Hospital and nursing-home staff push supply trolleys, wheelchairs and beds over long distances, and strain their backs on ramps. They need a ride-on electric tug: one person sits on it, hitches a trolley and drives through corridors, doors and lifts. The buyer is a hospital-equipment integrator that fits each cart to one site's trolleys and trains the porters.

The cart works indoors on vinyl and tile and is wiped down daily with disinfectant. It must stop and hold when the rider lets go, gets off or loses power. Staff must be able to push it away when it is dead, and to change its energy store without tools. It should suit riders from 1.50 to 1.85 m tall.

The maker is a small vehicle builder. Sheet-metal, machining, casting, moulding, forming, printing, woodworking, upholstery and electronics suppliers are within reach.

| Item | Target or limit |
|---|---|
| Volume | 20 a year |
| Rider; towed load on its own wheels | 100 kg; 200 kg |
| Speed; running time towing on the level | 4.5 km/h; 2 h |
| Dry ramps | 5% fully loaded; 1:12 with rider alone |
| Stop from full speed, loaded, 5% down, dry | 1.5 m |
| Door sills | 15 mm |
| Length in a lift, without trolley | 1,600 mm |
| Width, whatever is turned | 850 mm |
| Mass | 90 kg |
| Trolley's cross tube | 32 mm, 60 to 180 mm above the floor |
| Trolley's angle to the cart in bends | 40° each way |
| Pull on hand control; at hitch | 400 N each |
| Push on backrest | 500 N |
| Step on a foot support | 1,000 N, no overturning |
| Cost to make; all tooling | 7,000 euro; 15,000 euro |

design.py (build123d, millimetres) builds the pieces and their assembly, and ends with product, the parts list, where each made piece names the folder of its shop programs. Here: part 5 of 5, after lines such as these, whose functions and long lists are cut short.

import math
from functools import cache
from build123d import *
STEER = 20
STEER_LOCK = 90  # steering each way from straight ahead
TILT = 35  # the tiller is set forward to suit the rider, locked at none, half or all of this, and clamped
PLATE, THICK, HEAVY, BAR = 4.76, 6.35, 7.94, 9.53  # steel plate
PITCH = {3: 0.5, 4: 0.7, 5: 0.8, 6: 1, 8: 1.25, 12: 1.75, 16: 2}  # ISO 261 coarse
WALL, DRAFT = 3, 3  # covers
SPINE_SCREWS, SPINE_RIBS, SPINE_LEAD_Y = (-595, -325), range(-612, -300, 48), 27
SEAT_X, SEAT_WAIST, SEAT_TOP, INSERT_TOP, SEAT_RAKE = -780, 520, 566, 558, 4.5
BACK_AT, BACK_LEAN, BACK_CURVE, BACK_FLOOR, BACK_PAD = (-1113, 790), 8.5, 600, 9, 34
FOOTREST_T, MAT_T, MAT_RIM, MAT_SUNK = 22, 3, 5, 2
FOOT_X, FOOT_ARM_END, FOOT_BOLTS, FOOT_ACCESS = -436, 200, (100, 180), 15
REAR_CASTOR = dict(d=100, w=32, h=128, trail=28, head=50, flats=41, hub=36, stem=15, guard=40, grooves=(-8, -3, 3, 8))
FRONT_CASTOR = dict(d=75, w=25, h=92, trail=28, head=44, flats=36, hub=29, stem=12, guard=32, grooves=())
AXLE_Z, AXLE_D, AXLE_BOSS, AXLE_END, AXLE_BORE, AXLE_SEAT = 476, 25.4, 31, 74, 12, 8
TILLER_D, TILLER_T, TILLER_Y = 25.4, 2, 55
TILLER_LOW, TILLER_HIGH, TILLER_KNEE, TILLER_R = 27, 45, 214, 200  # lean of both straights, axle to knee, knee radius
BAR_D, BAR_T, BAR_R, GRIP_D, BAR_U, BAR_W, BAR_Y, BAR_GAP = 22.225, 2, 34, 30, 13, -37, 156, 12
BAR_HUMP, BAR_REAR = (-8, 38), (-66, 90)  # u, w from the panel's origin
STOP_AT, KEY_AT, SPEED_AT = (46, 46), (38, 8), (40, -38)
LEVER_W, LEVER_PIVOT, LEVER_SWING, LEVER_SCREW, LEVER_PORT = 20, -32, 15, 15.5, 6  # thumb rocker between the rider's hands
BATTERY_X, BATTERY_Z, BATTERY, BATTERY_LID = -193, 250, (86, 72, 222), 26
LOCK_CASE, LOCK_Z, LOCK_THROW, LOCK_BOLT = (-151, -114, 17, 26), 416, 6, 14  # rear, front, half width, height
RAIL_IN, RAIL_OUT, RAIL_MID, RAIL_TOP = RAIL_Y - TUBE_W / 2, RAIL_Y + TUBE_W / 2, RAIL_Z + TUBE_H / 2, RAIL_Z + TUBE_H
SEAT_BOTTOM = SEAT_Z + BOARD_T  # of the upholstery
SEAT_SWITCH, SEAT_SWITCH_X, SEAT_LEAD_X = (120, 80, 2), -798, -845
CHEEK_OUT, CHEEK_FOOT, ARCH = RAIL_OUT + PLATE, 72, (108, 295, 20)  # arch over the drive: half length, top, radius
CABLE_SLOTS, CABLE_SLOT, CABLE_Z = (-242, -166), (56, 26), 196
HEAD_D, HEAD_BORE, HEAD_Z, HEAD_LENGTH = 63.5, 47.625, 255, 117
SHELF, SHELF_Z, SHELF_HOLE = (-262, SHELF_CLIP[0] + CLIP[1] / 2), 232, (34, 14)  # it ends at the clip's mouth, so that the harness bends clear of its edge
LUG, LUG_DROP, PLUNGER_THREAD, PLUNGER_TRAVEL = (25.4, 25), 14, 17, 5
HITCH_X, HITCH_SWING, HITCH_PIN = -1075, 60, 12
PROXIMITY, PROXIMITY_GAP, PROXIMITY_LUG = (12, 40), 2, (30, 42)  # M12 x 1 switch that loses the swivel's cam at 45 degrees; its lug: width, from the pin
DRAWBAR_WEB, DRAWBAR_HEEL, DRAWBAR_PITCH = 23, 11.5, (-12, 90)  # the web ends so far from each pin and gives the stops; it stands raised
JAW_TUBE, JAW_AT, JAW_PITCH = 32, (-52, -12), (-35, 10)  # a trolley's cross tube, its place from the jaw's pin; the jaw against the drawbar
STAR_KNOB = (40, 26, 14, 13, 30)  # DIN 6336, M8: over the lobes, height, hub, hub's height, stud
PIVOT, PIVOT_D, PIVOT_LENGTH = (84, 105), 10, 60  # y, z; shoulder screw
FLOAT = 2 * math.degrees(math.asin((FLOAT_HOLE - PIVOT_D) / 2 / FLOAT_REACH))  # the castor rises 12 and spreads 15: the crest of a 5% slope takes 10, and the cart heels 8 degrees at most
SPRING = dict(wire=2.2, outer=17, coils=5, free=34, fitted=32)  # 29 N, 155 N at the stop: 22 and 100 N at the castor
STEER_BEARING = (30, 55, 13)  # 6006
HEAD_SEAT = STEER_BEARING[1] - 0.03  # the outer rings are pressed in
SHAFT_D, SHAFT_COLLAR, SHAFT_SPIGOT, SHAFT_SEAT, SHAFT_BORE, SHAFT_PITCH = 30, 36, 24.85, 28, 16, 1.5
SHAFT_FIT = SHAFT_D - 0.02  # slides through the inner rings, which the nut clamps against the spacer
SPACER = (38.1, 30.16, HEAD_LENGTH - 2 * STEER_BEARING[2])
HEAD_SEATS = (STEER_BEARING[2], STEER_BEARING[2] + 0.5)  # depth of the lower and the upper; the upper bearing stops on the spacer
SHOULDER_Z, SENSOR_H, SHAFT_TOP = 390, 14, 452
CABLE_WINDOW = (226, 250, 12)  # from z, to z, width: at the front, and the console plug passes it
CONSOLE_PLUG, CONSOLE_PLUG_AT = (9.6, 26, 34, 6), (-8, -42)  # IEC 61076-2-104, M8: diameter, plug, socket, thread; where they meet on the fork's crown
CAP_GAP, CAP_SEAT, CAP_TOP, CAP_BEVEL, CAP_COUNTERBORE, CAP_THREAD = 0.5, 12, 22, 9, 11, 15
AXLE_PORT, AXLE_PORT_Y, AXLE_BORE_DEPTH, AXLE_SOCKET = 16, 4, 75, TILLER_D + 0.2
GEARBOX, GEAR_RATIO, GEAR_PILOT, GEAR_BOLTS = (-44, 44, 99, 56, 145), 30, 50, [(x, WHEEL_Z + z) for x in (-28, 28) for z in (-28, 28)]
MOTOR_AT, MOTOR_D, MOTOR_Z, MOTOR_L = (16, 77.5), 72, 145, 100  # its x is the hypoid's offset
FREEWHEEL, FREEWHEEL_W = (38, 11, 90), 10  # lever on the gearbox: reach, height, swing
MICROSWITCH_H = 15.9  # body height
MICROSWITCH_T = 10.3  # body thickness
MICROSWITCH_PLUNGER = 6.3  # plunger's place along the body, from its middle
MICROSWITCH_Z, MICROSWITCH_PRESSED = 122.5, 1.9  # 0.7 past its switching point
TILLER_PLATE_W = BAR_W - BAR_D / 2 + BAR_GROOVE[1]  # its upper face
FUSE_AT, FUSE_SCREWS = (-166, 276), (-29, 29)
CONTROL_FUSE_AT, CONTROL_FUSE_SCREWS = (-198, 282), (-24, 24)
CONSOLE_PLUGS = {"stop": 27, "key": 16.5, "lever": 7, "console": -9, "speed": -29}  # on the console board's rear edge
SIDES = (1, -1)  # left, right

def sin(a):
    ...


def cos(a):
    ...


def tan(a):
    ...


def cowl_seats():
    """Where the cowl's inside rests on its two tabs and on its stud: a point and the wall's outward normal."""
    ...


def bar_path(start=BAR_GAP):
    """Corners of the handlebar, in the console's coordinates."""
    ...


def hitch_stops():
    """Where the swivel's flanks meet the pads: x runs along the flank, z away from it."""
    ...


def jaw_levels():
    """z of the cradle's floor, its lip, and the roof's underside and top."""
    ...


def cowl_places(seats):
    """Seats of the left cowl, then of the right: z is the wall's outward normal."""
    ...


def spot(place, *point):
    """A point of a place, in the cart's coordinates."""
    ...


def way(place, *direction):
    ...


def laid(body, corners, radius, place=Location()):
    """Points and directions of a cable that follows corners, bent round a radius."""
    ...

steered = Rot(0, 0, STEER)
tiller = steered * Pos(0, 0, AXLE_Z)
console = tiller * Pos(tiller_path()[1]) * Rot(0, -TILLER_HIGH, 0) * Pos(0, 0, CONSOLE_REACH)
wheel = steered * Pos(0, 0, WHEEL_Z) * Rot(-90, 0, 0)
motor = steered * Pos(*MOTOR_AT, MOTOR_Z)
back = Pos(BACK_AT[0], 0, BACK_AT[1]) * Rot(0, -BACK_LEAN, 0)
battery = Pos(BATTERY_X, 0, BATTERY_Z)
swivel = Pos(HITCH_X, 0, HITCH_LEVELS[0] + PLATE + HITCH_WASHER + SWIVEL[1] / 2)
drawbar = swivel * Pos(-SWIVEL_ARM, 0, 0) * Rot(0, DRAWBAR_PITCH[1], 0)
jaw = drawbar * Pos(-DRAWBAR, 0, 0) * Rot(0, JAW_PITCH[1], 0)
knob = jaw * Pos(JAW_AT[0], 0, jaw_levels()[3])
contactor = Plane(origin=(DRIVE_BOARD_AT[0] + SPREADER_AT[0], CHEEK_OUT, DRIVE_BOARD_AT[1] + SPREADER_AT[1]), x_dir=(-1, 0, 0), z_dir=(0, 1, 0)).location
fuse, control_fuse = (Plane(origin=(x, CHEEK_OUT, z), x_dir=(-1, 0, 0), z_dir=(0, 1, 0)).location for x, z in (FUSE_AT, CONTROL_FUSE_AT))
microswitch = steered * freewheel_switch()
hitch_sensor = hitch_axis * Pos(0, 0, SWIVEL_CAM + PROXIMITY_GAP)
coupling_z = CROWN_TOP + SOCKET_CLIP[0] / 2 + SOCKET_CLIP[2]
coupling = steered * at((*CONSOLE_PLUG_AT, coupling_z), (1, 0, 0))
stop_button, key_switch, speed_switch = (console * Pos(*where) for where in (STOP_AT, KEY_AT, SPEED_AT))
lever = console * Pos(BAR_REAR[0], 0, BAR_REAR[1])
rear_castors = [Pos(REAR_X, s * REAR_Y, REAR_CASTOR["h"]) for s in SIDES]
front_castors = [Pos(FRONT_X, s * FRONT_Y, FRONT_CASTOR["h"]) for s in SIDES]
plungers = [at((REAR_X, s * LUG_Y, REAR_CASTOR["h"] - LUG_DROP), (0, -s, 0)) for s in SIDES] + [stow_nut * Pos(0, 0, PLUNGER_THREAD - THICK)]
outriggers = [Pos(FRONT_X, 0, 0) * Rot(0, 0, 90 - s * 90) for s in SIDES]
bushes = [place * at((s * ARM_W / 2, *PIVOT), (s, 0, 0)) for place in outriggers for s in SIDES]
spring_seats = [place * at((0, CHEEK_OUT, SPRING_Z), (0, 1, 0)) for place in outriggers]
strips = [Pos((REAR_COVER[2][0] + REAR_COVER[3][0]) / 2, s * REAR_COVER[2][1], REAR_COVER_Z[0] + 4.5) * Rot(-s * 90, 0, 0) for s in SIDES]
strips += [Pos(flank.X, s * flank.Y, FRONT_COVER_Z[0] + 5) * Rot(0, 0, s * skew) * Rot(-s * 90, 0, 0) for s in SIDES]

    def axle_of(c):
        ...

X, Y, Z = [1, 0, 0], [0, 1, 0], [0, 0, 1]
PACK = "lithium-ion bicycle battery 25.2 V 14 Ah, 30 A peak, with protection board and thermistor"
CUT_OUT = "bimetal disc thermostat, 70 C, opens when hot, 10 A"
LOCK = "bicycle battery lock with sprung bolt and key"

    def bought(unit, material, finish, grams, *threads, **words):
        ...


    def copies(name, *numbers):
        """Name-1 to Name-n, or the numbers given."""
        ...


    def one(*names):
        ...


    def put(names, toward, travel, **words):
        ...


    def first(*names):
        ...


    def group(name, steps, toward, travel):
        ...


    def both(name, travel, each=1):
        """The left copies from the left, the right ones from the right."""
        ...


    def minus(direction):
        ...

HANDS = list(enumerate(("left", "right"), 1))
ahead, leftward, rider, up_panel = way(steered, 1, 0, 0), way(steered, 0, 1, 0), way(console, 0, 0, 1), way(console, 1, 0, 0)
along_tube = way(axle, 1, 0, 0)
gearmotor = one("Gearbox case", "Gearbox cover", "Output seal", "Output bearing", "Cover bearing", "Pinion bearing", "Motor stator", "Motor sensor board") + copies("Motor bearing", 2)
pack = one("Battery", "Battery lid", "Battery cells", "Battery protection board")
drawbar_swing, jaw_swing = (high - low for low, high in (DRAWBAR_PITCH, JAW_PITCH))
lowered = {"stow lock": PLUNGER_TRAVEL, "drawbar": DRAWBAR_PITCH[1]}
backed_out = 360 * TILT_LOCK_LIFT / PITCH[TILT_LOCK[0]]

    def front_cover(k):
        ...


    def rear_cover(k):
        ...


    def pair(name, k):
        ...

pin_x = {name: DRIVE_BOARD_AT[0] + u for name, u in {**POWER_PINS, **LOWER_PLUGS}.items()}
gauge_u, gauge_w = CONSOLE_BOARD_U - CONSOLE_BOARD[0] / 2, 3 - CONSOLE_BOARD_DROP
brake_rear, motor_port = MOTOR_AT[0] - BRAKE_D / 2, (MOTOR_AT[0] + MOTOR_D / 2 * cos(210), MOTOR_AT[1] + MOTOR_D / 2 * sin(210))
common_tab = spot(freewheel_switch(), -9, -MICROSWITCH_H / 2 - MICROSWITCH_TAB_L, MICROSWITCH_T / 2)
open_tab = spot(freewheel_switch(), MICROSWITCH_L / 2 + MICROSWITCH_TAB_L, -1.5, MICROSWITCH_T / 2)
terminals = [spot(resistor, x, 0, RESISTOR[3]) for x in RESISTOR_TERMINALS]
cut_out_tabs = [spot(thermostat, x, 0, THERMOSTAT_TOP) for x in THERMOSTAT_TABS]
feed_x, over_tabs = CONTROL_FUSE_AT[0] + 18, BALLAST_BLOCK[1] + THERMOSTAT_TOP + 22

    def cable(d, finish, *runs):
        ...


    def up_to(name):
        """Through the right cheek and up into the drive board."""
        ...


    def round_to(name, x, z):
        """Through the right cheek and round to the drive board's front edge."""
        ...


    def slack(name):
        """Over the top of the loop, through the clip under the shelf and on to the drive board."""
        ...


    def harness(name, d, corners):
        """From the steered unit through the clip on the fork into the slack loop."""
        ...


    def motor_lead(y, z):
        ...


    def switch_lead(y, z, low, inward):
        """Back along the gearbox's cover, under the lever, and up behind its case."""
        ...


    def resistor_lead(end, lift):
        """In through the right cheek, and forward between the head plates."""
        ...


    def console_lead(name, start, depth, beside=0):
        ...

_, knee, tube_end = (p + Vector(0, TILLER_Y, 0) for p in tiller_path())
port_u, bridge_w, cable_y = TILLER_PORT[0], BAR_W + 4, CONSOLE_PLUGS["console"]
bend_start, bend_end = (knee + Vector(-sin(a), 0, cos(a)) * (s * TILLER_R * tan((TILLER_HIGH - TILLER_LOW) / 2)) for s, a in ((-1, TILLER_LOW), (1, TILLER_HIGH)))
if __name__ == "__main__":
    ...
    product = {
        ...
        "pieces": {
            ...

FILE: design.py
            "Contact block": bought("battery blade connector, 4 poles, 40 A", "PBT-GF30", "black plastic", 16),
            "Battery lock": bought(LOCK, "zinc", "light grey paint", 120),
            "Battery lock bolt": bought(LOCK, "zinc steel", "zinc steel", 15),
            "Battery": bought(PACK, "PC-ABS V0", "#e4e4e2 plastic", 300),
            "Battery lid": bought(PACK, "PC-ABS V0", "#e4e4e2 plastic", 120),
            "Battery cells": bought(PACK, "steel cans", "green plastic", 1290),
            "Battery protection board": bought(PACK, "FR4", "green", 45),
            "Contactor": bought("DC contactor 80 A, coil 24 V 3 W", "PA6-GF30 V0", "black plastic", 230),
            "Fuse holder": bought("bolt-down fuse 40 A 32 V in its holder with lid", "PA6-GF30 V0", "black plastic", 45),
            "Control fuse holder": bought("blade fuse 2 A 32 V in its screw-down holder with lid", "PA6-GF30 V0", "black plastic", 16),
            "Braking resistor": bought("thick-film power resistor SOT-227, 6.8 ohm, 200 W on a base at 85 C", "copper", "black plastic", 30),
            "Thermostat": bought(CUT_OUT, "phenolic", "black plastic", 2.4),
            "Thermostat cap": bought(CUT_OUT, "aluminium", "aluminium", 0.8),
            "Thermostat bracket": bought(CUT_OUT, "zinc steel", "zinc steel", 1.5),
            "Thermostat tabs": bought(CUT_OUT, "tinned brass", "tin", 1.4),
            "Grommet": bought("oval rubber grommet 56 x 26, for 5 mm plate", "rubber", "black rubber", 4, flexible=True),
            "Lead grommet": bought("rubber grommet for a 10 mm hole in 5 mm plate, bore 7", "rubber", "black rubber", 0.7, flexible=True),
            "Thermal pad": bought("thermal gap pad 68 x 42 x 2, 5 W/mK, self-adhesive", "silicone", "grey rubber", 17),
            "Board spacer": bought("aluminium round spacer M3 x 8, plain, outside 6", "aluminium", "plain aluminium", 0.44),
        },
        "bodies": {
            "frame": ["Rail-1"],
            "steering": gearmotor + one("Steering shaft", "Fork", "Bearing spacer", "Shim ring", "Stop arm", "Tab washer", "Shaft nut", "Angle sensor hub", "Yoke key", "Yoke", "Yoke cap", "Swivel ring", "Dome", "Brake plate", "Brake body", "Encoder", "Cable clip", "Clip screw", "Console socket", "Console plug", "Socket clip", "Socket clip screw", "Freewheel switch") + copies("Freewheel switch screw", 2) + copies("Steering bearing inner ring", 2) + copies("Pinch screw", 2) + copies("Cap screw", 4) + copies("Dome screw", 2) + copies("Brake screw", 3) + copies("Gearbox screw", 4),
            "drive wheel": one("Output shaft", "Wheel key", "Wheel hub", "Drive tyre", "Wheel washer", "Wheel nut"),
            "rotor": one("Motor rotor", "Pinion", "Brake key", "Brake disc", "Encoder magnet"),
            "tiller": one("Tilt axle", "Tilt stop pin", "Axle plug", "Tiller plate", "Cable bush", "Lever bush", "Handlebar", "Left grip sleeve", "Right grip sleeve", "Console shell", "Console panel", "Console board", "Stop button body", "Stop button nut", "Stop button contacts", "Key switch", "Key switch nut", "Speed switch", "Speed switch nut", "Drive lever body", "Drive lever clamp") + copies("Drive lever screw", 2) + copies("Tiller tube", 2) + copies("Shell screw", 2) + copies("Panel screw", 4) + copies("Console board screw", 4) + copies("Light pipe", 5),
            "stop button": one("Stop button head"),
            "key": one("Switch key"),
            "drive lever": one("Drive lever"),
            "speed switch": one("Speed switch lever"),
            "tilt lock screw": one("Tilt lock screw"),
            "freewheel lever": one("Freewheel lever"),
            "freewheel plunger": one("Freewheel switch plunger"),
            **{f"{hand} front outrigger": [f"Front outrigger-{k}", *pair("Pivot bush", k), front_cover(k), *pair("Front cover insert", k), *pair("Front cover screw", k), f"Bumper strip-{k + 2}", f"Front castor head-{k}"] for k, hand in HANDS},
            **{f"{hand} {end.lower()} fork": [f"{end} castor fork-{k}", f"{end} toe guard-{k}", *pair(f"{end} guard screw", k)] for end in ("Front", "Rear") for k, hand in HANDS},
            **{f"{hand} {end.lower()} wheel": [f"{end} castor wheel-{k}", f"{end} castor tyre-{k}"] for end in ("Front", "Rear") for k, hand in HANDS},
            **{f"{hand} lock pin": [f"Index plunger pin-{k}"] for k, hand in HANDS},
            "hitch": one("Hitch swivel"),
            "drawbar": ["Drawbar web-1", *copies("Drawbar side", 2), *copies("Drawbar pin", 2), *copies("R-clip", 2, 3), "Index plunger body-3", "Plunger nut-1"],
            "stow lock pin": ["Index plunger pin-3"],
            "jaw": one("Hitch jaw"),
            "jaw screw": one("Star knob", "Star knob stud"),
            "battery": pack,
            "battery bolt": one("Battery lock bolt"),
        },
        "joins": [
            # The frame, the drawbar and the fork are MIG welded, the tiller TIG welded, each in a jig
            *[[f"Rail-{k}", name, "weld"] for k, _ in HANDS for name in (*copies("Rail tie", 3), f"Seat post-{k}", f"Foot arm-{k}", f"Cheek-{k}", "Hitch plate-1", f"Cover stud-{4 * k}")],
            *[[f"Seat post-{k}", name, "weld"] for k, _ in HANDS for name in (f"Seat beam-{k}", "Rear outrigger-1", "Hitch plate-2", f"Cover stud-{4 * k - 3}")],
            *[[f"Seat beam-{k}", name, "weld"] for k, _ in HANDS for name in ("Seat plate-1", f"Cover stud-{4 * k - 2}", f"Cover stud-{4 * k - 1}")],
            *[[f"Cheek-{k}", name, "weld"] for k, _ in HANDS for name in (*copies("Head plate", 2), "Nose plate-1", "Battery shelf-1", f"Guide bracket-{k}", f"Cowl stud-{k}", *pair("Cover tab", k))],
            *[["Head plate-2", name, "weld"] for name in ("Head tube-1", "Stop plate-1", *copies("Hood post", 2))],
            ["Head plate-1", "Head tube-1", "weld"],
            *[["Stop plate-1", name, "weld"] for name in copies("Stop pin", 2)],
            *[["Rear outrigger-1", name, "weld"] for name in copies("Lock lug", 2)],
            *[[a, b, "weld"] for a in copies("Hitch plate", 2) for b in (*copies("Hitch stop", 2), "Hitch sensor lug-1")],
            ["Steering shaft-1", "Fork-1", "weld"],
            *[["Drawbar web-1", name, "weld"] for name in copies("Drawbar side", 2)],
            *[[a, b, "weld"] for a in one("Tilt axle", "Tiller plate") for b in copies("Tiller tube", 2)],
            ["Handlebar-1", "Tiller plate-1", "weld"],
            *[[name, "Head tube-1", "press"] for name in copies("Steering bearing outer ring", 2)],
            *[[name, f"Front outrigger-{k}", "press"] for k, _ in HANDS for name in pair("Pivot bush", k)],
            *[[name, front_cover(k), "press"] for k, _ in HANDS for name in pair("Front cover insert", k)],
            *[[name, rear_cover(k), "press"] for k, _ in HANDS for name in pair("Rear cover insert", k)],
            *[[name, host, "press"] for host, names in (("Backrest shell-1", copies("Backrest insert", 4)), ("Hood-1", copies("Hood insert", 2)), ("Battery dock-1", copies("Lock insert", 2)), ("Seat board-1", copies("Tee nut", 4)), ("Tilt axle-1", one("Tilt stop pin", "Axle plug")), ("Tiller plate-1", one("Cable bush")), ("Handlebar-1", one("Lever bush")), ("Motor rotor-1", one("Encoder magnet"))) for name in names],
            ["Battery lid-1", "Battery-1", "glue"],
            ["Battery protection board-1", "Battery cells-1", "glue"],
            ["Yoke-1", "Steering shaft-1", "clamp"],
            ["Drive lever body-1", "Handlebar-1", "clamp"],
            ["Socket clip-1", "Console socket-1", "clamp"],
            ["Lead grommet-1", "Cheek-2", "snap"],
            *[[f"Grommet-{n + 1}", f"Cheek-{n // 2 + 1}", "snap"] for n in range(4)],
            *[[f"Bumper strip-{k + n}", cover(k), "glue"] for k, _ in HANDS for n, cover in ((0, rear_cover), (2, front_cover))],
            *[[name, "Seat board-1", "glue"] for name in one("Seat bolster", "Seat cushion", "Seat switch")],
            *[[name, "Console panel-1", "glue"] for name in copies("Light pipe", 5)],
            ["Foot mat-1", "Left footrest-1", "glue"],
            ["Foot mat-2", "Right footrest-1", "glue"],
            ["Backrest pad-1", "Backrest shell-1", "glue"],
            *[[f"{cover} cover-1", f"{foam}-1", "glue"] for cover, foam in (("Bolster", "Seat bolster"), ("Cushion", "Seat cushion"))],
            *[[name, "Handlebar-1", "glue"] for name in one("Left grip sleeve", "Right grip sleeve")],
            ["Thermal pad-1", "Heat spreader-1", "glue"],
            ["Freewheel label-1", "Left cowl-1", "glue"],
            *[[f"Hitch buffer-{k}", f"Hitch stop-{k}", "glue"] for k, _ in HANDS],
        ],
        "joints": [
            {"name": "steering", "type": "hinge", "on": "frame", "moves": "steering", "at": [0, 0, HEAD_Z], "axis": Z, "range": [-STEER_LOCK - STEER, STEER_LOCK - STEER], "holds_by": "hand"},
            {"name": "drive wheel", "type": "hinge", "on": "steering", "moves": "drive wheel", "at": spot(wheel, 0, 0, 0), "axis": leftward},
            {"name": "motor", "type": "hinge", "on": "steering", "moves": "rotor", "at": spot(motor, 0, 0, 0), "axis": Z},
            {"name": "freewheel", "type": "hinge", "on": "steering", "moves": "freewheel lever", "at": spot(wheel, 0, 0, GEARBOX[2]), "axis": minus(leftward), "range": [0, FREEWHEEL[2]], "holds_by": ["Freewheel lever-1", "Gearbox cover-1"]},
            {"name": "freewheel switch", "type": "slide", "on": "steering", "moves": "freewheel plunger", "at": spot(microswitch, MICROSWITCH_PLUNGER, MICROSWITCH_H / 2, MICROSWITCH_T / 2), "axis": minus(ahead), "range": [0, MICROSWITCH_PRESSED], "after": {"freewheel": FREEWHEEL[2]}},
            # The tilt is set with the dome off and the cap screws slack. Of the 193 N m of a 400 N pull the clamp holds 70 at the least, and the lock screw (10.9) the rest, with 300 MPa of shear
            {"name": "tilt lock", "type": "screw", "on": "steering", "moves": "tilt lock screw", "at": [0, 0, AXLE_Z + CAP_TOP], "axis": Z, "pitch": PITCH[8], "range": [0, backed_out]},
            {"name": "tilt", "type": "hinge", "on": "steering", "moves": "tiller", "at": [0, 0, AXLE_Z], "axis": leftward, "range": [0, TILT], "holds_by": ["Yoke cap-1", "Tilt axle-1"], "after": {"tilt lock": backed_out}},
            {"name": "stop button", "type": "slide", "on": "tiller", "moves": "stop button", "at": spot(stop_button, 0, 0, 27), "axis": minus(rider), "range": [0, 4]},
            {"name": "key", "type": "hinge", "on": "tiller", "moves": "key", "at": spot(key_switch, 0, 0, 0), "axis": minus(rider), "range": [0, 90]},
            {"name": "speed switch", "type": "hinge", "on": "tiller", "moves": "speed switch", "at": spot(speed_switch, 0, 0, -2), "axis": leftward, "range": [0, 25]},
            {"name": "drive lever", "type": "hinge", "on": "tiller", "moves": "drive lever", "at": spot(lever, LEVER_PIVOT, 0, 0), "axis": rider, "range": [-LEVER_SWING, LEVER_SWING]},
            *[{"name": f"{hand} front spring", "type": "hinge", "on": "frame", "moves": f"{hand} front outrigger", "at": spot(outriggers[k - 1], 0, *PIVOT), "axis": way(outriggers[k - 1], 1, 0, 0), "range": [0, FLOAT]} for k, hand in HANDS],
            *[{"name": f"{hand} front swivel", "type": "hinge", "on": f"{hand} front outrigger", "moves": f"{hand} front fork", "at": spot(front_castors[k - 1], 0, 0, 0), "axis": Z} for k, hand in HANDS],
            *[{"name": f"{hand} lock", "type": "slide", "on": "frame", "moves": f"{hand} lock pin", "at": spot(plungers[k - 1], 0, 0, 0), "axis": way(plungers[k - 1], 0, 0, 1), "range": [0, PLUNGER_TRAVEL]} for k, hand in HANDS],
            *[{"name": f"{hand} rear swivel", "type": "hinge", "on": "frame", "moves": f"{hand} rear fork", "at": spot(rear_castors[k - 1], 0, 0, 0), "axis": Z, "after": {f"{hand} lock": PLUNGER_TRAVEL}} for k, hand in HANDS],
            *[{"name": f"{hand} {end} wheel", "type": "hinge", "on": f"{hand} {end} fork", "moves": f"{hand} {end} wheel", "at": spot(places[k - 1] * axle_of(c), 0, 0, 0), "axis": Y} for end, places, c in (("front", front_castors, FRONT_CASTOR), ("rear", rear_castors, REAR_CASTOR)) for k, hand in HANDS],
            {"name": "hitch", "type": "hinge", "on": "frame", "moves": "hitch", "at": spot(swivel, 0, 0, 0), "axis": Z, "range": [-HITCH_SWING, HITCH_SWING], "holds_by": "load", "after": lowered},
            {"name": "drawbar", "type": "hinge", "on": "hitch", "moves": "drawbar", "at": spot(drawbar, 0, 0, 0), "axis": minus(Y), "range": [0, drawbar_swing], "holds_by": "hand", "after": {"stow lock": PLUNGER_TRAVEL}},
            {"name": "stow lock", "type": "slide", "on": "drawbar", "moves": "stow lock pin", "at": spot(plungers[2], 0, 0, 0), "axis": Y, "range": [0, PLUNGER_TRAVEL]},
            {"name": "jaw", "type": "hinge", "on": "drawbar", "moves": "jaw", "at": spot(jaw, 0, 0, 0), "axis": minus(Y), "range": [0, jaw_swing], "holds_by": "hand"},
            {"name": "jaw screw", "type": "screw", "on": "jaw", "moves": "jaw screw", "at": spot(knob, 0, 0, 0), "axis": way(knob, 0, 0, 1), "pitch": PITCH[8], "range": [0, 360 * STAR_KNOB[4] / PITCH[8]], "comes_out": True, "after": lowered},
            {"name": "battery lock", "type": "slide", "on": "frame", "moves": "battery bolt", "at": [LOCK_CASE[0], 0, LOCK_Z + LOCK_CASE[3] / 2], "axis": X, "range": [0, LOCK_THROW]},
            {"name": "battery", "type": "slide", "on": "frame", "moves": "battery", "at": spot(battery, 0, 0, 0), "axis": Z, "range": [0, LOCK_Z + LOCK_CASE[3] + 5 - BATTERY_Z], "comes_out": True, "holds_by": "hand", "after": {"battery lock": LOCK_THROW}},  # lifted by hand; in use the lock's bolt holds it down
        ],
        "stops": [
            {"joint": "steering", "at": STEER_LOCK - STEER, "between": ["Stop arm-1", "Stop pin-1"]},
            {"joint": "steering", "at": -STEER_LOCK - STEER, "between": ["Stop arm-1", "Stop pin-2"]},
            *[{"joint": "tilt", "at": angle, "between": ["Tilt stop pin-1", "Yoke cap-1"]} for angle in (0, TILT)],
            *[{"joint": f"{hand} front spring", "at": angle, "between": [f"Front outrigger-{k}", f"Guide screw-{2 * k}"]} for k, hand in HANDS for angle in (0, FLOAT)],
            {"joint": "tilt lock", "at": 0, "between": ["Tilt lock screw-1", "Yoke cap-1"]},
            {"joint": "tilt lock", "at": backed_out, "between": ["Tilt lock screw-1", "Dome-1"]},
            {"joint": "hitch", "at": -HITCH_SWING, "between": ["Hitch swivel-1", "Hitch buffer-1"]},
            {"joint": "hitch", "at": HITCH_SWING, "between": ["Hitch swivel-1", "Hitch buffer-2"]},
            *[{"joint": "drawbar", "at": angle, "between": ["Drawbar web-1", "Hitch swivel-1"]} for angle in (0, drawbar_swing)],
            *[{"joint": "jaw", "at": angle, "between": ["Hitch jaw-1", "Drawbar web-1"]} for angle in (0, jaw_swing)],
        ],
        "bends": [[name, "Stop arm-1"] for name in copies("Buffer", 2)],
        "couples": [{"follows": "motor", "drive": "drive wheel", "ratio": GEAR_RATIO, "between": ["Pinion-1", "Output shaft-1"], "unit": True}],
        # 4.5 km/h. The motor gives 0.055 N m an ampere and bears 24 A; the gears pass 75%, and 60% from rest: 25 N m take 20 A, and the peak of 32 A starts with 32 N m
        "drives": [{"joint": "drive wheel", "by": ["Motor stator-1", "Motor rotor-1"], "rated": 25, "peak": 35, "speed": 720, "brake": True}],
        "springs": [{"copy": f"Castor spring-{k}", "from": ["frame", spot(place, 0, 0, 0)], "to": [f"{hand} front outrigger", spot(place, 0, 0, SPRING["fitted"])]} for (k, hand), place in zip(HANDS, spring_seats)],
        "rolls": {"along": X, "wheels": [["drive wheel", "Drive tyre-1"], *[[f"{hand} {end.lower()} wheel", f"{end} castor tyre-{k}"] for end in ("Front", "Rear") for k, hand in HANDS]], "driven_by": "drive wheel"},
        # Rails: battery, 25.2 V, 30 A peak, through the 40 A fuse and the contactor to the bridge of the drive board.
        #   Control, 25.2 V, 2 A: through its own fuse beside the main one to the drive board, and up the console cable through the key.
        #   Enable, 25.2 V, 1 A: from the key through the stop button's first contact to the brake, and on through the freewheel switch to the contactor's coil.
        #   The second contact has a core of its own to the controller, which then opens both coils' low sides: no one short defeats the stop.
        #   12 V, 0.5 A (gate drivers, hitch sensor) and 5 V, 0.1 A (controller, Hall sensors, encoder, angle sensor) are made on the drive board;
        #   the console board makes its own 5 V for the gauge and the drive lever.
        # Motor: three-phase MOSFET bridge, three leads of 4 mm2; Hall sensors and thermistor: four inputs, one lead. Brake: low-side switch, brake lead. Encoder: two inputs, encoder lead.
        # Freewheel switch: closed only while the gearbox drives; open, it drops the contactor, and an input of its own sounds the horn.
        # Braking resistor: chopper, 6.3 A fuse on the board, thermostat in series. It takes 4.4 A above 29.6 V (within 0.15), and only while the motor brakes; an input sees a shorted chopper.
        # Angle sensor, seat switch and hitch sensor: an input each, own leads. Past 45 degrees of the hitch the drive stops, and then only creeps out of the turn.
        # Tilt sensor: on the drive board; downhill the controller holds the cart to 3 km/h.
        # Drive lever, speed switch, key, stop button: console board, console cable of 9 cores. The lever's signal comes unscaled, and outside 0.5 to 4.5 V it stops the cart; the speed switch has its own core, and open is slow.
        # The console cable parts at a plug on the fork's crown, behind the right cowl; the plug draws up through the steering shaft, so that the tiller lifts off.
        # Board plugs, lugs, the braided sleeves over console cable and slack loop, and the ties that hold the leads are left out
        "cables": [
            cable(4.5, "red plastic", laid("frame", [(BATTERY_X + 10, 0, SHELF_Z + PLATE), (BATTERY_X + 10, 0, CABLE_Z), (FUSE_AT[0] + 9, 35, CABLE_Z), (FUSE_AT[0] + 9, 79, CABLE_Z), spot(fuse, -9, -23, 79 - CHEEK_OUT)], 14.5)),
            cable(4.5, "red plastic", laid("frame", [spot(fuse, 9, -23, 13), spot(fuse, 9, -52, 13), spot(contactor, -12, -58, 22), spot(contactor, -12, -32, 22)], 14.5)),
            cable(4.5, "red plastic", laid("frame", [spot(contactor, 12, -32, 22), spot(contactor, 12, CABLE_Z - contactor.position.Z, 22), *up_to("B+")], 14.5)),
            cable(4.5, "black plastic", laid("frame", [(BATTERY_X - 10, 0, SHELF_Z + PLATE), (BATTERY_X - 10, 0, CABLE_Z), (pin_x["B-"], -35, CABLE_Z), *up_to("B-")], 14.5)),
            cable(3, "grey plastic", laid("frame", [spot(contactor, 0, -22, 38), spot(contactor, 0, CABLE_Z - contactor.position.Z, 38), (contactor.position.X, 40, CABLE_Z), *round_to("contactor", -152, CABLE_Z - 5)], 9.6)),
            cable(3.5, "red plastic", laid("frame", [spot(fuse, 15, -4, 11), spot(control_fuse, -10, -10, 11)], 11)),
            cable(2.5, "red plastic", laid("frame", [spot(control_fuse, 0, -18, 9.5), (CONTROL_FUSE_AT[0], CHEEK_OUT + 9.5, CABLE_Z), (feed_x, CHEEK_OUT + 9.5, CABLE_Z), *round_to("contactor", feed_x, CABLE_Z)[1:]], 8)),
            resistor_lead(cut_out_tabs[0], -1.5),
            resistor_lead(terminals[0], 1.5),
            cable(2.5, "white plastic", laid("frame", [cut_out_tabs[1], (*cut_out_tabs[1][:2], over_tabs), (*terminals[1][:2], over_tabs), terminals[1]], 8)),
            *[cable(4.5, finish, harness(name, 4.5, motor_lead)) for name, finish in (("U", "yellow plastic"), ("V", "green plastic"), ("W", "blue plastic"))],
            cable(3, "grey plastic", harness("hall", 3, motor_lead)),
            cable(2, "brown plastic", harness("freewheel", 2, lambda y, z: [open_tab, (*open_tab[:2], 80), *switch_lead(y, z, 80, 60)])),
            cable(2, "brown plastic", harness("freewheel return", 2, lambda y, z: [common_tab, (42, *common_tab[1:]), (42, common_tab[1], 77), *switch_lead(y, z, 77, 57)])),
            cable(3, "white plastic", harness("brake", 3, lambda y, z: [(brake_rear, MOTOR_AT[1], 261), (brake_rear - 12, MOTOR_AT[1], 261), (brake_rear - 12, MOTOR_AT[1], 238), (-30, y, z)])),
            cable(3, "grey plastic", harness("encoder", 3, lambda y, z: [(MOTOR_AT[0] - 20, MOTOR_AT[1], 284), (brake_rear - 17, MOTOR_AT[1], 284), (brake_rear - 17, MOTOR_AT[1], 243), (-32, y, z)])),
            cable(
                5,
                "black plastic",
                laid("tiller", [(gauge_u, cable_y, gauge_w), (gauge_u - 12, cable_y, gauge_w), (27, cable_y, bridge_w), (port_u, cable_y, bridge_w), (port_u, TILLER_Y, bridge_w), (port_u, TILLER_Y, TILLER_PLATE_W - 20)], 15.5, console),
                laid("tiller", [bend_end + (tube_end - knee).normalized(), knee, bend_start + (bend_start - knee).normalized()], TILLER_R, tiller)[1:3],
                laid("tiller", [(-40 * sin(TILLER_LOW), TILLER_Y, 40 * cos(TILLER_LOW)), (0, TILLER_Y, 0), (0, AXLE_PORT_Y - 2, 0), (2, AXLE_PORT_Y - 2, -17)], 15.5, tiller),
                laid("steering", [(0, 0, SHAFT_TOP - 12), (0, 0, CABLE_WINDOW[0] + 6), (38, 0, CABLE_WINDOW[0] + 6), (38, CONSOLE_PLUG_AT[1], coupling_z), (CONSOLE_PLUG_AT[0] + CONSOLE_PLUG[1], CONSOLE_PLUG_AT[1], coupling_z)], 15.5, steered),
            ),
            cable(5, "black plastic", [["steering", spot(coupling, 0, 0, -CONSOLE_PLUG[2]), minus(ahead)]], laid("frame", [spot(coupling, 0, 0, 0), spot(coupling, 0, 0, -CONSOLE_PLUG[2] - 22), *slack("console")], 15.5)[2:]),
            cable(3, "grey plastic", laid("frame", [(-25, -12.6, 398), (-56, -12.6, 398), (-56, -12.6, 342), (-80, -12.6, 342), (-80, -12.6, 310), (-121, 50, 310), (-121, 50, CABLE_Z), (-147, 50, CABLE_Z), *round_to("angle", -147, CABLE_Z)[1:]], 9.6)),
            cable(4, "grey plastic", laid("frame", [(SEAT_LEAD_X, 0, SEAT_BOTTOM), (SEAT_LEAD_X, 0, 455), (-937, 0, 455), (-937, SPINE_LEAD_Y, RAIL_TOP + 3), (-240, SPINE_LEAD_Y, RAIL_TOP + 3), *round_to("seat", -151, CABLE_Z + 5)], 12.5)),
            cable(4, "black plastic", laid("frame", [spot(hitch_sensor, 0, 0, PROXIMITY[1]), spot(hitch_sensor, 0, 0, PROXIMITY[1] + 20), (-948, -SPINE_LEAD_Y, RAIL_TOP + 3), (-240, -SPINE_LEAD_Y, RAIL_TOP + 3), *round_to("hitch", -146, CABLE_Z - 5)], 12.5)),
            *[console_lead("stop", (STOP_AT[0] - 4.4, STOP_AT[1] + s * 6.6), -33, s * 2) for s in SIDES],
            console_lead("key", KEY_AT, -26),
            console_lead("speed", SPEED_AT, -24),
            cable(
                3,
                "black plastic",
                laid("tiller", [(BAR_REAR[0] - BAR_D / 2, 0, BAR_REAR[1]), (BAR_REAR[0], 0, BAR_REAR[1]), (BAR_REAR[0], 30, BAR_REAR[1])], 9.3, console),
                laid("tiller", [(BAR_REAR[0], 30, BAR_REAR[1]), *bar_path()[3::-1]], BAR_R, console)[1:-1],
                laid("tiller", [(BAR_U, 30, BAR_W), (BAR_U, 1, BAR_W), (gauge_u - 11, 1, BAR_W - 2), (gauge_u - 11, CONSOLE_PLUGS["lever"], gauge_w), (gauge_u, CONSOLE_PLUGS["lever"], gauge_w)], 9.3, console),
            ),
        ],
        # Screws, castor stems and plungers that go into metal take medium thread lock, or a nylon patch where they clamp ABS
        "order": [
            # The frame, welded and coated
            first("Rail-1"),
            put(copies("Rail tie", 3), minus(Y), 80),
            put("Rail-2", minus(Y), 40),
            put(copies("Seat post", 2), Z, 40),
            put(copies("Seat beam", 2), Z, 40),
            put("Seat plate-1", Z, 20),
            *both("Foot arm", 40),
            *group("rear outrigger", [first("Rear outrigger-1"), put(copies("Lock lug", 2), minus(Z), 20)], minus(X), 60),
            put("Hitch plate-1", minus(X), 60),
            put("Hitch plate-2", minus(X), 60),
            put("Hitch sensor lug-1", Y, 90),
            *both("Hitch stop", 50),
            *both("Cover stud", 30, 4),
            *group("steering head", [first("Head tube-1"), put("Head plate-1", minus(Z), 50), put("Head plate-2", Z, 50), *group("steering stop", [first("Stop plate-1"), put(copies("Stop pin", 2), X, 20)], Z, 60), put(copies("Hood post", 2), Z, 60), put("Cheek-1", Y, 30), put("Cheek-2", minus(Y), 30), put("Battery shelf-1", Z, 120), put("Nose plate-1", X, 40), *both("Guide bracket", 30), *both("Cover tab", 50, 2), *both("Cowl stud", 20)], Z, 60),
            put("Ballast block-1", Z, 260),
            put("Ballast plate-1", X, 60),
            put(copies("Ballast bolt", 2), X, 55),
            # Steering and drive
            put(one("Steering bearing outer ring", "Steering bearing inner ring"), minus(Z), 20),
            put("Bearing spacer-1", Z, 110),
            put(["Steering bearing outer ring-2", "Steering bearing inner ring-2"], Z, 20),
            *[put([f"Buffer stud-{k}", f"Buffer-{k}"], X, 20) for k in (1, 2)],

            *group(
                "drive unit",
                [
                    first("Fork-1"),
                    put("Steering shaft-1", Z, 15),
                    put(gearmotor + one("Output shaft", "Pinion", "Motor rotor", "Freewheel lever"), leftward, 90),
                    put(copies("Gearbox screw", 4), minus(leftward), 25),
                    put(one("Freewheel switch", "Freewheel switch plunger"), leftward, 20),
                    put(copies("Freewheel switch screw", 2), leftward, 20),
                    put("Brake key-1", ahead, 8),
                    put(one("Brake disc", "Brake plate", "Brake body"), Z, 45),
                    put(one("Encoder magnet", "Encoder"), Z, 15),
                    put(copies("Brake screw", 3), Z, 45),
                    put("Wheel key-1", ahead, 10),
                    put(one("Wheel hub", "Drive tyre"), minus(leftward), 75),
                    put("Wheel washer-1", minus(leftward), 30),
                    put("Wheel nut-1", minus(leftward), 30),
                    put("Cable clip-1", Z, 20),
                    put("Clip screw-1", Z, 15),
                    *group("console socket", [first("Console socket-1"), put("Socket clip-1", minus(ahead), 30)], Z, 15),
                    put("Socket clip screw-1", Z, 15),
                ],
                minus(Z),
                400,
            ),
            put("Shim ring-1", Z, 90),
            put("Stop arm-1", Z, 90),
            put("Tab washer-1", Z, 90),
            put("Shaft nut-1", Z, 90),
            put(one("Angle sensor", "Angle sensor hub"), Z, 70),
            put("Sensor screw-1", Z, 15),
            put("Yoke key-1", minus(ahead), 10),
            put("Yoke-1", Z, 55),
            put(copies("Pinch screw", 2), leftward, 45),
            # Front outriggers and hitch
            *[step for k, hand in HANDS for step in group(f"{hand} front outrigger", [first(f"Front outrigger-{k}"), *[put(f"Pivot bush-{n}", way(bushes[n - 1], 0, 0, 1), 15) for n in (2 * k - 1, 2 * k)], put(f"Castor spring-{k}", (0, -SIDES[k - 1], 0), 25)], (0, SIDES[k - 1], 0), 40)],
            *[put(pair("Guide screw", k), (SIDES[k - 1], 0, 0), 75) for k, _ in HANDS],
            *[put(pair("Guide nut", k), (-SIDES[k - 1], 0, 0), 15) for k, _ in HANDS],
            *[put(f"Hitch buffer-{k}", way(place, 0, 0, -1), 10) for k, place in enumerate(hitch_stops(), 1)],
            put("Hitch sensor-1", minus(X), 40),
            {"put": one("Hitch sensor nut"), "path": [[26, 0, 0], [0, 90, 0]]},
            put("Hitch washer-1", minus(X), 95),
            put("Hitch swivel-1", minus(X), 100),
            put("Hitch pin-1", Z, 80),
            put("R-clip-1", minus(X), 35),
            *group(
                "drawbar",
                [
                    first("Drawbar web-1"),
                    *both("Drawbar side", 15),
                    *group("jaw", [first("Hitch jaw-1"), put(one("Star knob", "Star knob stud"), way(knob, 0, 0, 1), 35)], Z, 50),
                    put("Drawbar pin-2", minus(Y), 65),
                    put("R-clip-3", minus(Z), 35),
                ],
                Z,
                65,
            ),
            *group("stow lock", [first("Index plunger body-3", "Index plunger pin-3"), put("Plunger nut-1", minus(Y), 20)], Y, 15),
            put("Drawbar pin-1", minus(Y), 65),
            put("R-clip-2", minus(X), 35),
            # Electrics
            *both("Grommet", 12, 2),
            put("Lead grommet-1", minus(Y), 12),
            put("Cable clip-2", minus(Z), 20),
            put("Clip screw-2", minus(Z), 15),
            put("Contact block-1", Z, 20),
            *group("dock", [first("Battery dock-1"), put(copies("Lock insert", 2), Z, 10), put(one("Battery lock", "Battery lock bolt"), Z, 10), put(copies("Lock screw", 2), Z, 35)], Z, 120),
            put(copies("Dock screw", 4), Z, 220),
            put(one("Contactor", "Fuse holder", "Control fuse holder"), Y, 20),
            put(copies("Contactor screw", 2) + copies("Fuse holder screw", 2) + copies("Control fuse screw", 2), Y, 50),
            put("Braking resistor-1", Z, 20),
            put(one("Thermostat", "Thermostat cap", "Thermostat bracket", "Thermostat tabs"), Z, 20),
            put(copies("Resistor screw", 2) + copies("Thermostat screw", 2), Z, 20),
            put("Heat spreader-1", minus(Y), 20),
            put(copies("Spreader screw", 2), minus(Y), 20),
            put(one("Thermal pad") + copies("Board spacer", 4), minus(Y), 20),
            put("Drive board-1", minus(Y), 20),
            put(copies("Drive board screw", 4), minus(Y), 25),
            # Seat, backrest and covers
            put("Backrest post-1", minus(X), 110),
            put(copies("Post screw", 2), minus(Z), 30),
            put(copies("Post nut", 2), Z, 15),
            *group("backrest", [first("Backrest shell-1"), put(copies("Backrest insert", 4), way(back, -1, 0, 0), 12), put("Backrest pad-1", way(back, 1, 0, 0), 40)], way(back, 1, 0, 0), 20),
            put(copies("Backrest screw", 4), way(back, -1, 0, 0), 20),
            *group("seat", [first("Seat board-1"), put(copies("Tee nut", 4) + one("Seat switch"), Z, 15), *group("bolster", [first("Seat bolster-1"), put("Bolster cover-1", Z, 90)], Z, 20), *group("cushion", [first("Seat cushion-1"), put("Cushion cover-1", Z, 80)], Z, 100)], Z, 20),
            *[{"put": copies("Seat screw", k, k + 2), "path": [[0, 0, -60], [0, s * 200, 0]]} for k, s in ((1, -1), (2, 1))],
            put("Spine cover-1", Z, 70),
            *both("Spine screw", 15, 2),
            put("Left pedestal-1", Y, 330),
            put("Right pedestal-1", minus(Y), 330),
            *both("Pedestal screw", 15, 4),
            *group("hood", [first("Hood-1"), put(copies("Hood insert", 2), minus(Z), 12)], Z, 400),
            put(copies("Hood foot screw", 2), minus(Z), 15),
            put(copies("Hood top screw", 2), Z, 15),
            put("Swivel ring-1", Z, 40),
            # Castors, rear covers and footrests
            *[
                step
                for end in ("Front", "Rear")
                for k, hand in HANDS
                for step in group(f"{hand} {end.lower()} castor", [first(*[f"{end} castor {part}-{k}" for part in ("head", "fork", "wheel", "tyre")]), put(f"{end} toe guard-{k}", minus(X), 60), put(f"{end} guard screw-{2 * k - 1}", Y, 10), put(f"{end} guard screw-{2 * k}", minus(Y), 10)], minus(Z), 30)
            ],
            *[put([f"Index plunger body-{k}", f"Index plunger pin-{k}"], (0, -SIDES[k - 1], 0), 25) for k, _ in HANDS],
            *[step for k, hand in HANDS for step in group(f"{hand} rear cover", [first(rear_cover(k)), put(pair("Rear cover insert", k), minus(Z), 10), put(f"Bumper strip-{k}", (0, SIDES[k - 1], 0), 10)], Z, 40)],
            put(copies("Rear cover screw", 4), minus(Z), 25),
            put(one("Left footrest", "Right footrest"), Z, 20),
            put(copies("Tip peg", 2), minus(Z), 20),
            put(copies("Footrest screw", 4) + copies("Peg screw", 2), minus(Z), 50),
            put(copies("Foot mat", 2), Z, 10),
            # Tiller and console
            *group(
                "tiller",
                [
                    first("Tilt axle-1"),
                    put(copies("Tiller tube", 2), along_tube, 15),
                    put("Tiller plate-1", rider, 15),
                    put("Handlebar-1", rider, 20),
                    put("Tilt stop pin-1", along_tube, 30),
                    put("Axle plug-1", leftward, 12),
                    put("Cable bush-1", rider, 15),
                    put("Lever bush-1", minus(up_panel), 10),
                    put(one("Drive lever body", "Drive lever"), minus(up_panel), 20),
                    put("Drive lever clamp-1", up_panel, 20),
                    put(copies("Drive lever screw", 2), up_panel, 20),
                    {"put": one("Left grip sleeve", "Right grip sleeve"), "in_place": "opened"},
                    put("Console shell-1", up_panel, 70),
                    put(copies("Shell screw", 2), minus(rider), 35),
                    *group(
                        "panel",
                        [
                            first("Console panel-1"),
                            put(copies("Light pipe", 5), rider, 15),
                            put("Console board-1", minus(rider), 15),
                            put(copies("Console board screw", 4), minus(rider), 15),
                            *[put(one(body, moving), rider, 30) for body, moving in (("Stop button body", "Stop button head"), ("Key switch", "Switch key"), ("Speed switch", "Speed switch lever"))],
                            put(one("Stop button nut", "Key switch nut", "Speed switch nut"), minus(rider), 30),
                            put("Stop button contacts-1", minus(rider), 15),
                        ],
                        rider,
                        70,
                    ),
                    put(copies("Panel screw", 4), rider, 20),
                ],
                Z,
                30,
            ),
            put("Yoke cap-1", Z, 30),
            put("Tilt lock screw-1", Z, 20),
            put(copies("Cap screw", 4), Z, 40),
            put("Dome-1", Z, 60),
            put("Dome screw-1", leftward, 15),
            put("Dome screw-2", minus(leftward), 15),
            put("Console plug-1", ahead, 12),  # it has gone down the shaft on its lead, ahead of the tiller, and out of the window
            # The cowl halves slide in along their draft: they come off for the drive, the board and the fuse while hood and tiller stay on
            *[put(f"{hand.title()} cowl-1", Vector(-tan(DRAFT), SIDES[k - 1], -tan(DRAFT)).normalized(), 200) for k, hand in HANDS],
            *[put(f"Cowl screw-{n + 1}", way(place, 0, 0, 1), 15) for n, place in enumerate(cowl_places(cowl_seats()))],
            *[step for k, hand in HANDS for step in group(f"{hand} front cover", [first(front_cover(k)), put(pair("Front cover insert", k), minus(Z), 10), put(f"Bumper strip-{k + 2}", way(strips[k + 1], 0, 0, 1), 10)], (0, SIDES[k - 1], 0), 100)],
            put(copies("Front cover screw", 4), minus(Z), 25),
            put("Freewheel label-1", Y, 10),
            put(pack, Z, 200, aside={"Battery lock bolt-1": [LOCK_THROW, 0, 0]}),
        ],
        "show": [
            {"move": {"key": 90, "steering": -STEER, "stow lock": PLUNGER_TRAVEL}, "seconds": 0.6},
            {"move": {"drawbar": DRAWBAR_PITCH[1], "jaw": JAW_PITCH[1]}, "seconds": 0.9},
            {"move": {"drive lever": LEVER_SWING, "drive wheel": 540}, "seconds": 1.7},
            {"move": {"drive lever": 0, "steering": 50, "hitch": -35}, "seconds": 0.9},
            {"move": {"steering": -90, "hitch": 35}, "seconds": 1.3},
            {"move": {"steering": -STEER, "hitch": 0}, "seconds": 0.7},
        ],
        "tolerances": {
            "Head tube": {"general": "ISO 2768-mK", "datums": [[(HEAD_SEAT + HEAD_BORE) / 4, 0, STEER_BEARING[2]], [HEAD_SEAT / 2, 0, STEER_BEARING[2] / 2]], "features": [{"at": [HEAD_SEAT / 2, 0, z], "size": "JS7", "position": 0.05, "ra": 1.6} for z in (STEER_BEARING[2] / 2, HEAD_LENGTH - STEER_BEARING[2] / 2)] + [{"at": [(HEAD_SEAT + HEAD_BORE) / 4, 0, HEAD_LENGTH - HEAD_SEATS[1]], "place": 0.1}]},
            "Steering shaft": {"general": "ISO 2768-mK", "datums": [[(SHAFT_D + SHAFT_COLLAR) / 4, 0, HEAD_Z], [SHAFT_FIT / 2, 0, HEAD_Z + STEER_BEARING[2] / 2]], "features": [{"at": [SHAFT_FIT / 2, 0, HEAD_Z + STEER_BEARING[2] / 2], "size": "js7", "ra": 1.6}]},
            "Bearing spacer": {"general": "ISO 2768-mK", "datums": [[sum(SPACER[:2]) / 4, 0, 0], [SPACER[0] / 2, 0, SPACER[2] / 2]], "features": [{"at": [sum(SPACER[:2]) / 4, 0, SPACER[2]], "place": 0.1}]},
        },
        "tools": [{"on": "Cushion cover-1", "at": [SEAT_X, 0, INSERT_TOP], "payload_kg": 100}],  # the rider; the 200 kg that it tows stand on their own wheels and pull on the hitch
        "carries": [{"on": ["Seat cushion-1"], "newtons": 1000}],
        "seat": "Seat cushion-1",
        "spec": {
            "size": [1440, 680, 900],
            "grams": 70000,
            "volts": 25.2,
            "watts": 500,  # the motor's rating
            "run_hours": 2,  # 353 Wh; towing 200 kg on the level at full speed draws 170 W
            "loads": [
                {"on": "Hitch swivel-1", "newtons": 400, "way": minus(X), "at": spot(drawbar, 0, 0, 0)},
                {"on": "Hitch jaw-1", "newtons": 400, "way": way(drawbar, -1, 0, 0), "at": spot(jaw, JAW_AT[0] - JAW_TUBE / 2, 0, jaw_levels()[1])},  # the same pull, along the drawbar
                {"joint": "hitch", "newton_metres": 335},  # the drive's peak at full lock against a buffer, should the hitch sensor fail
                {"on": "Backrest post-1", "newtons": 500, "way": minus(X), "at": [BACK_AT[0], 0, BACK_AT[1]]},
                {"on": "Handlebar-1", "newtons": 400, "way": minus(ahead), "at": spot(console, BAR_REAR[0], 0, BAR_REAR[1])},
                {"on": "Right footrest-1", "newtons": 1000, "way": minus(Z), "at": [FOOT_X, -200, RAIL_TOP + FOOTREST_T]},
            ],
        },
    }
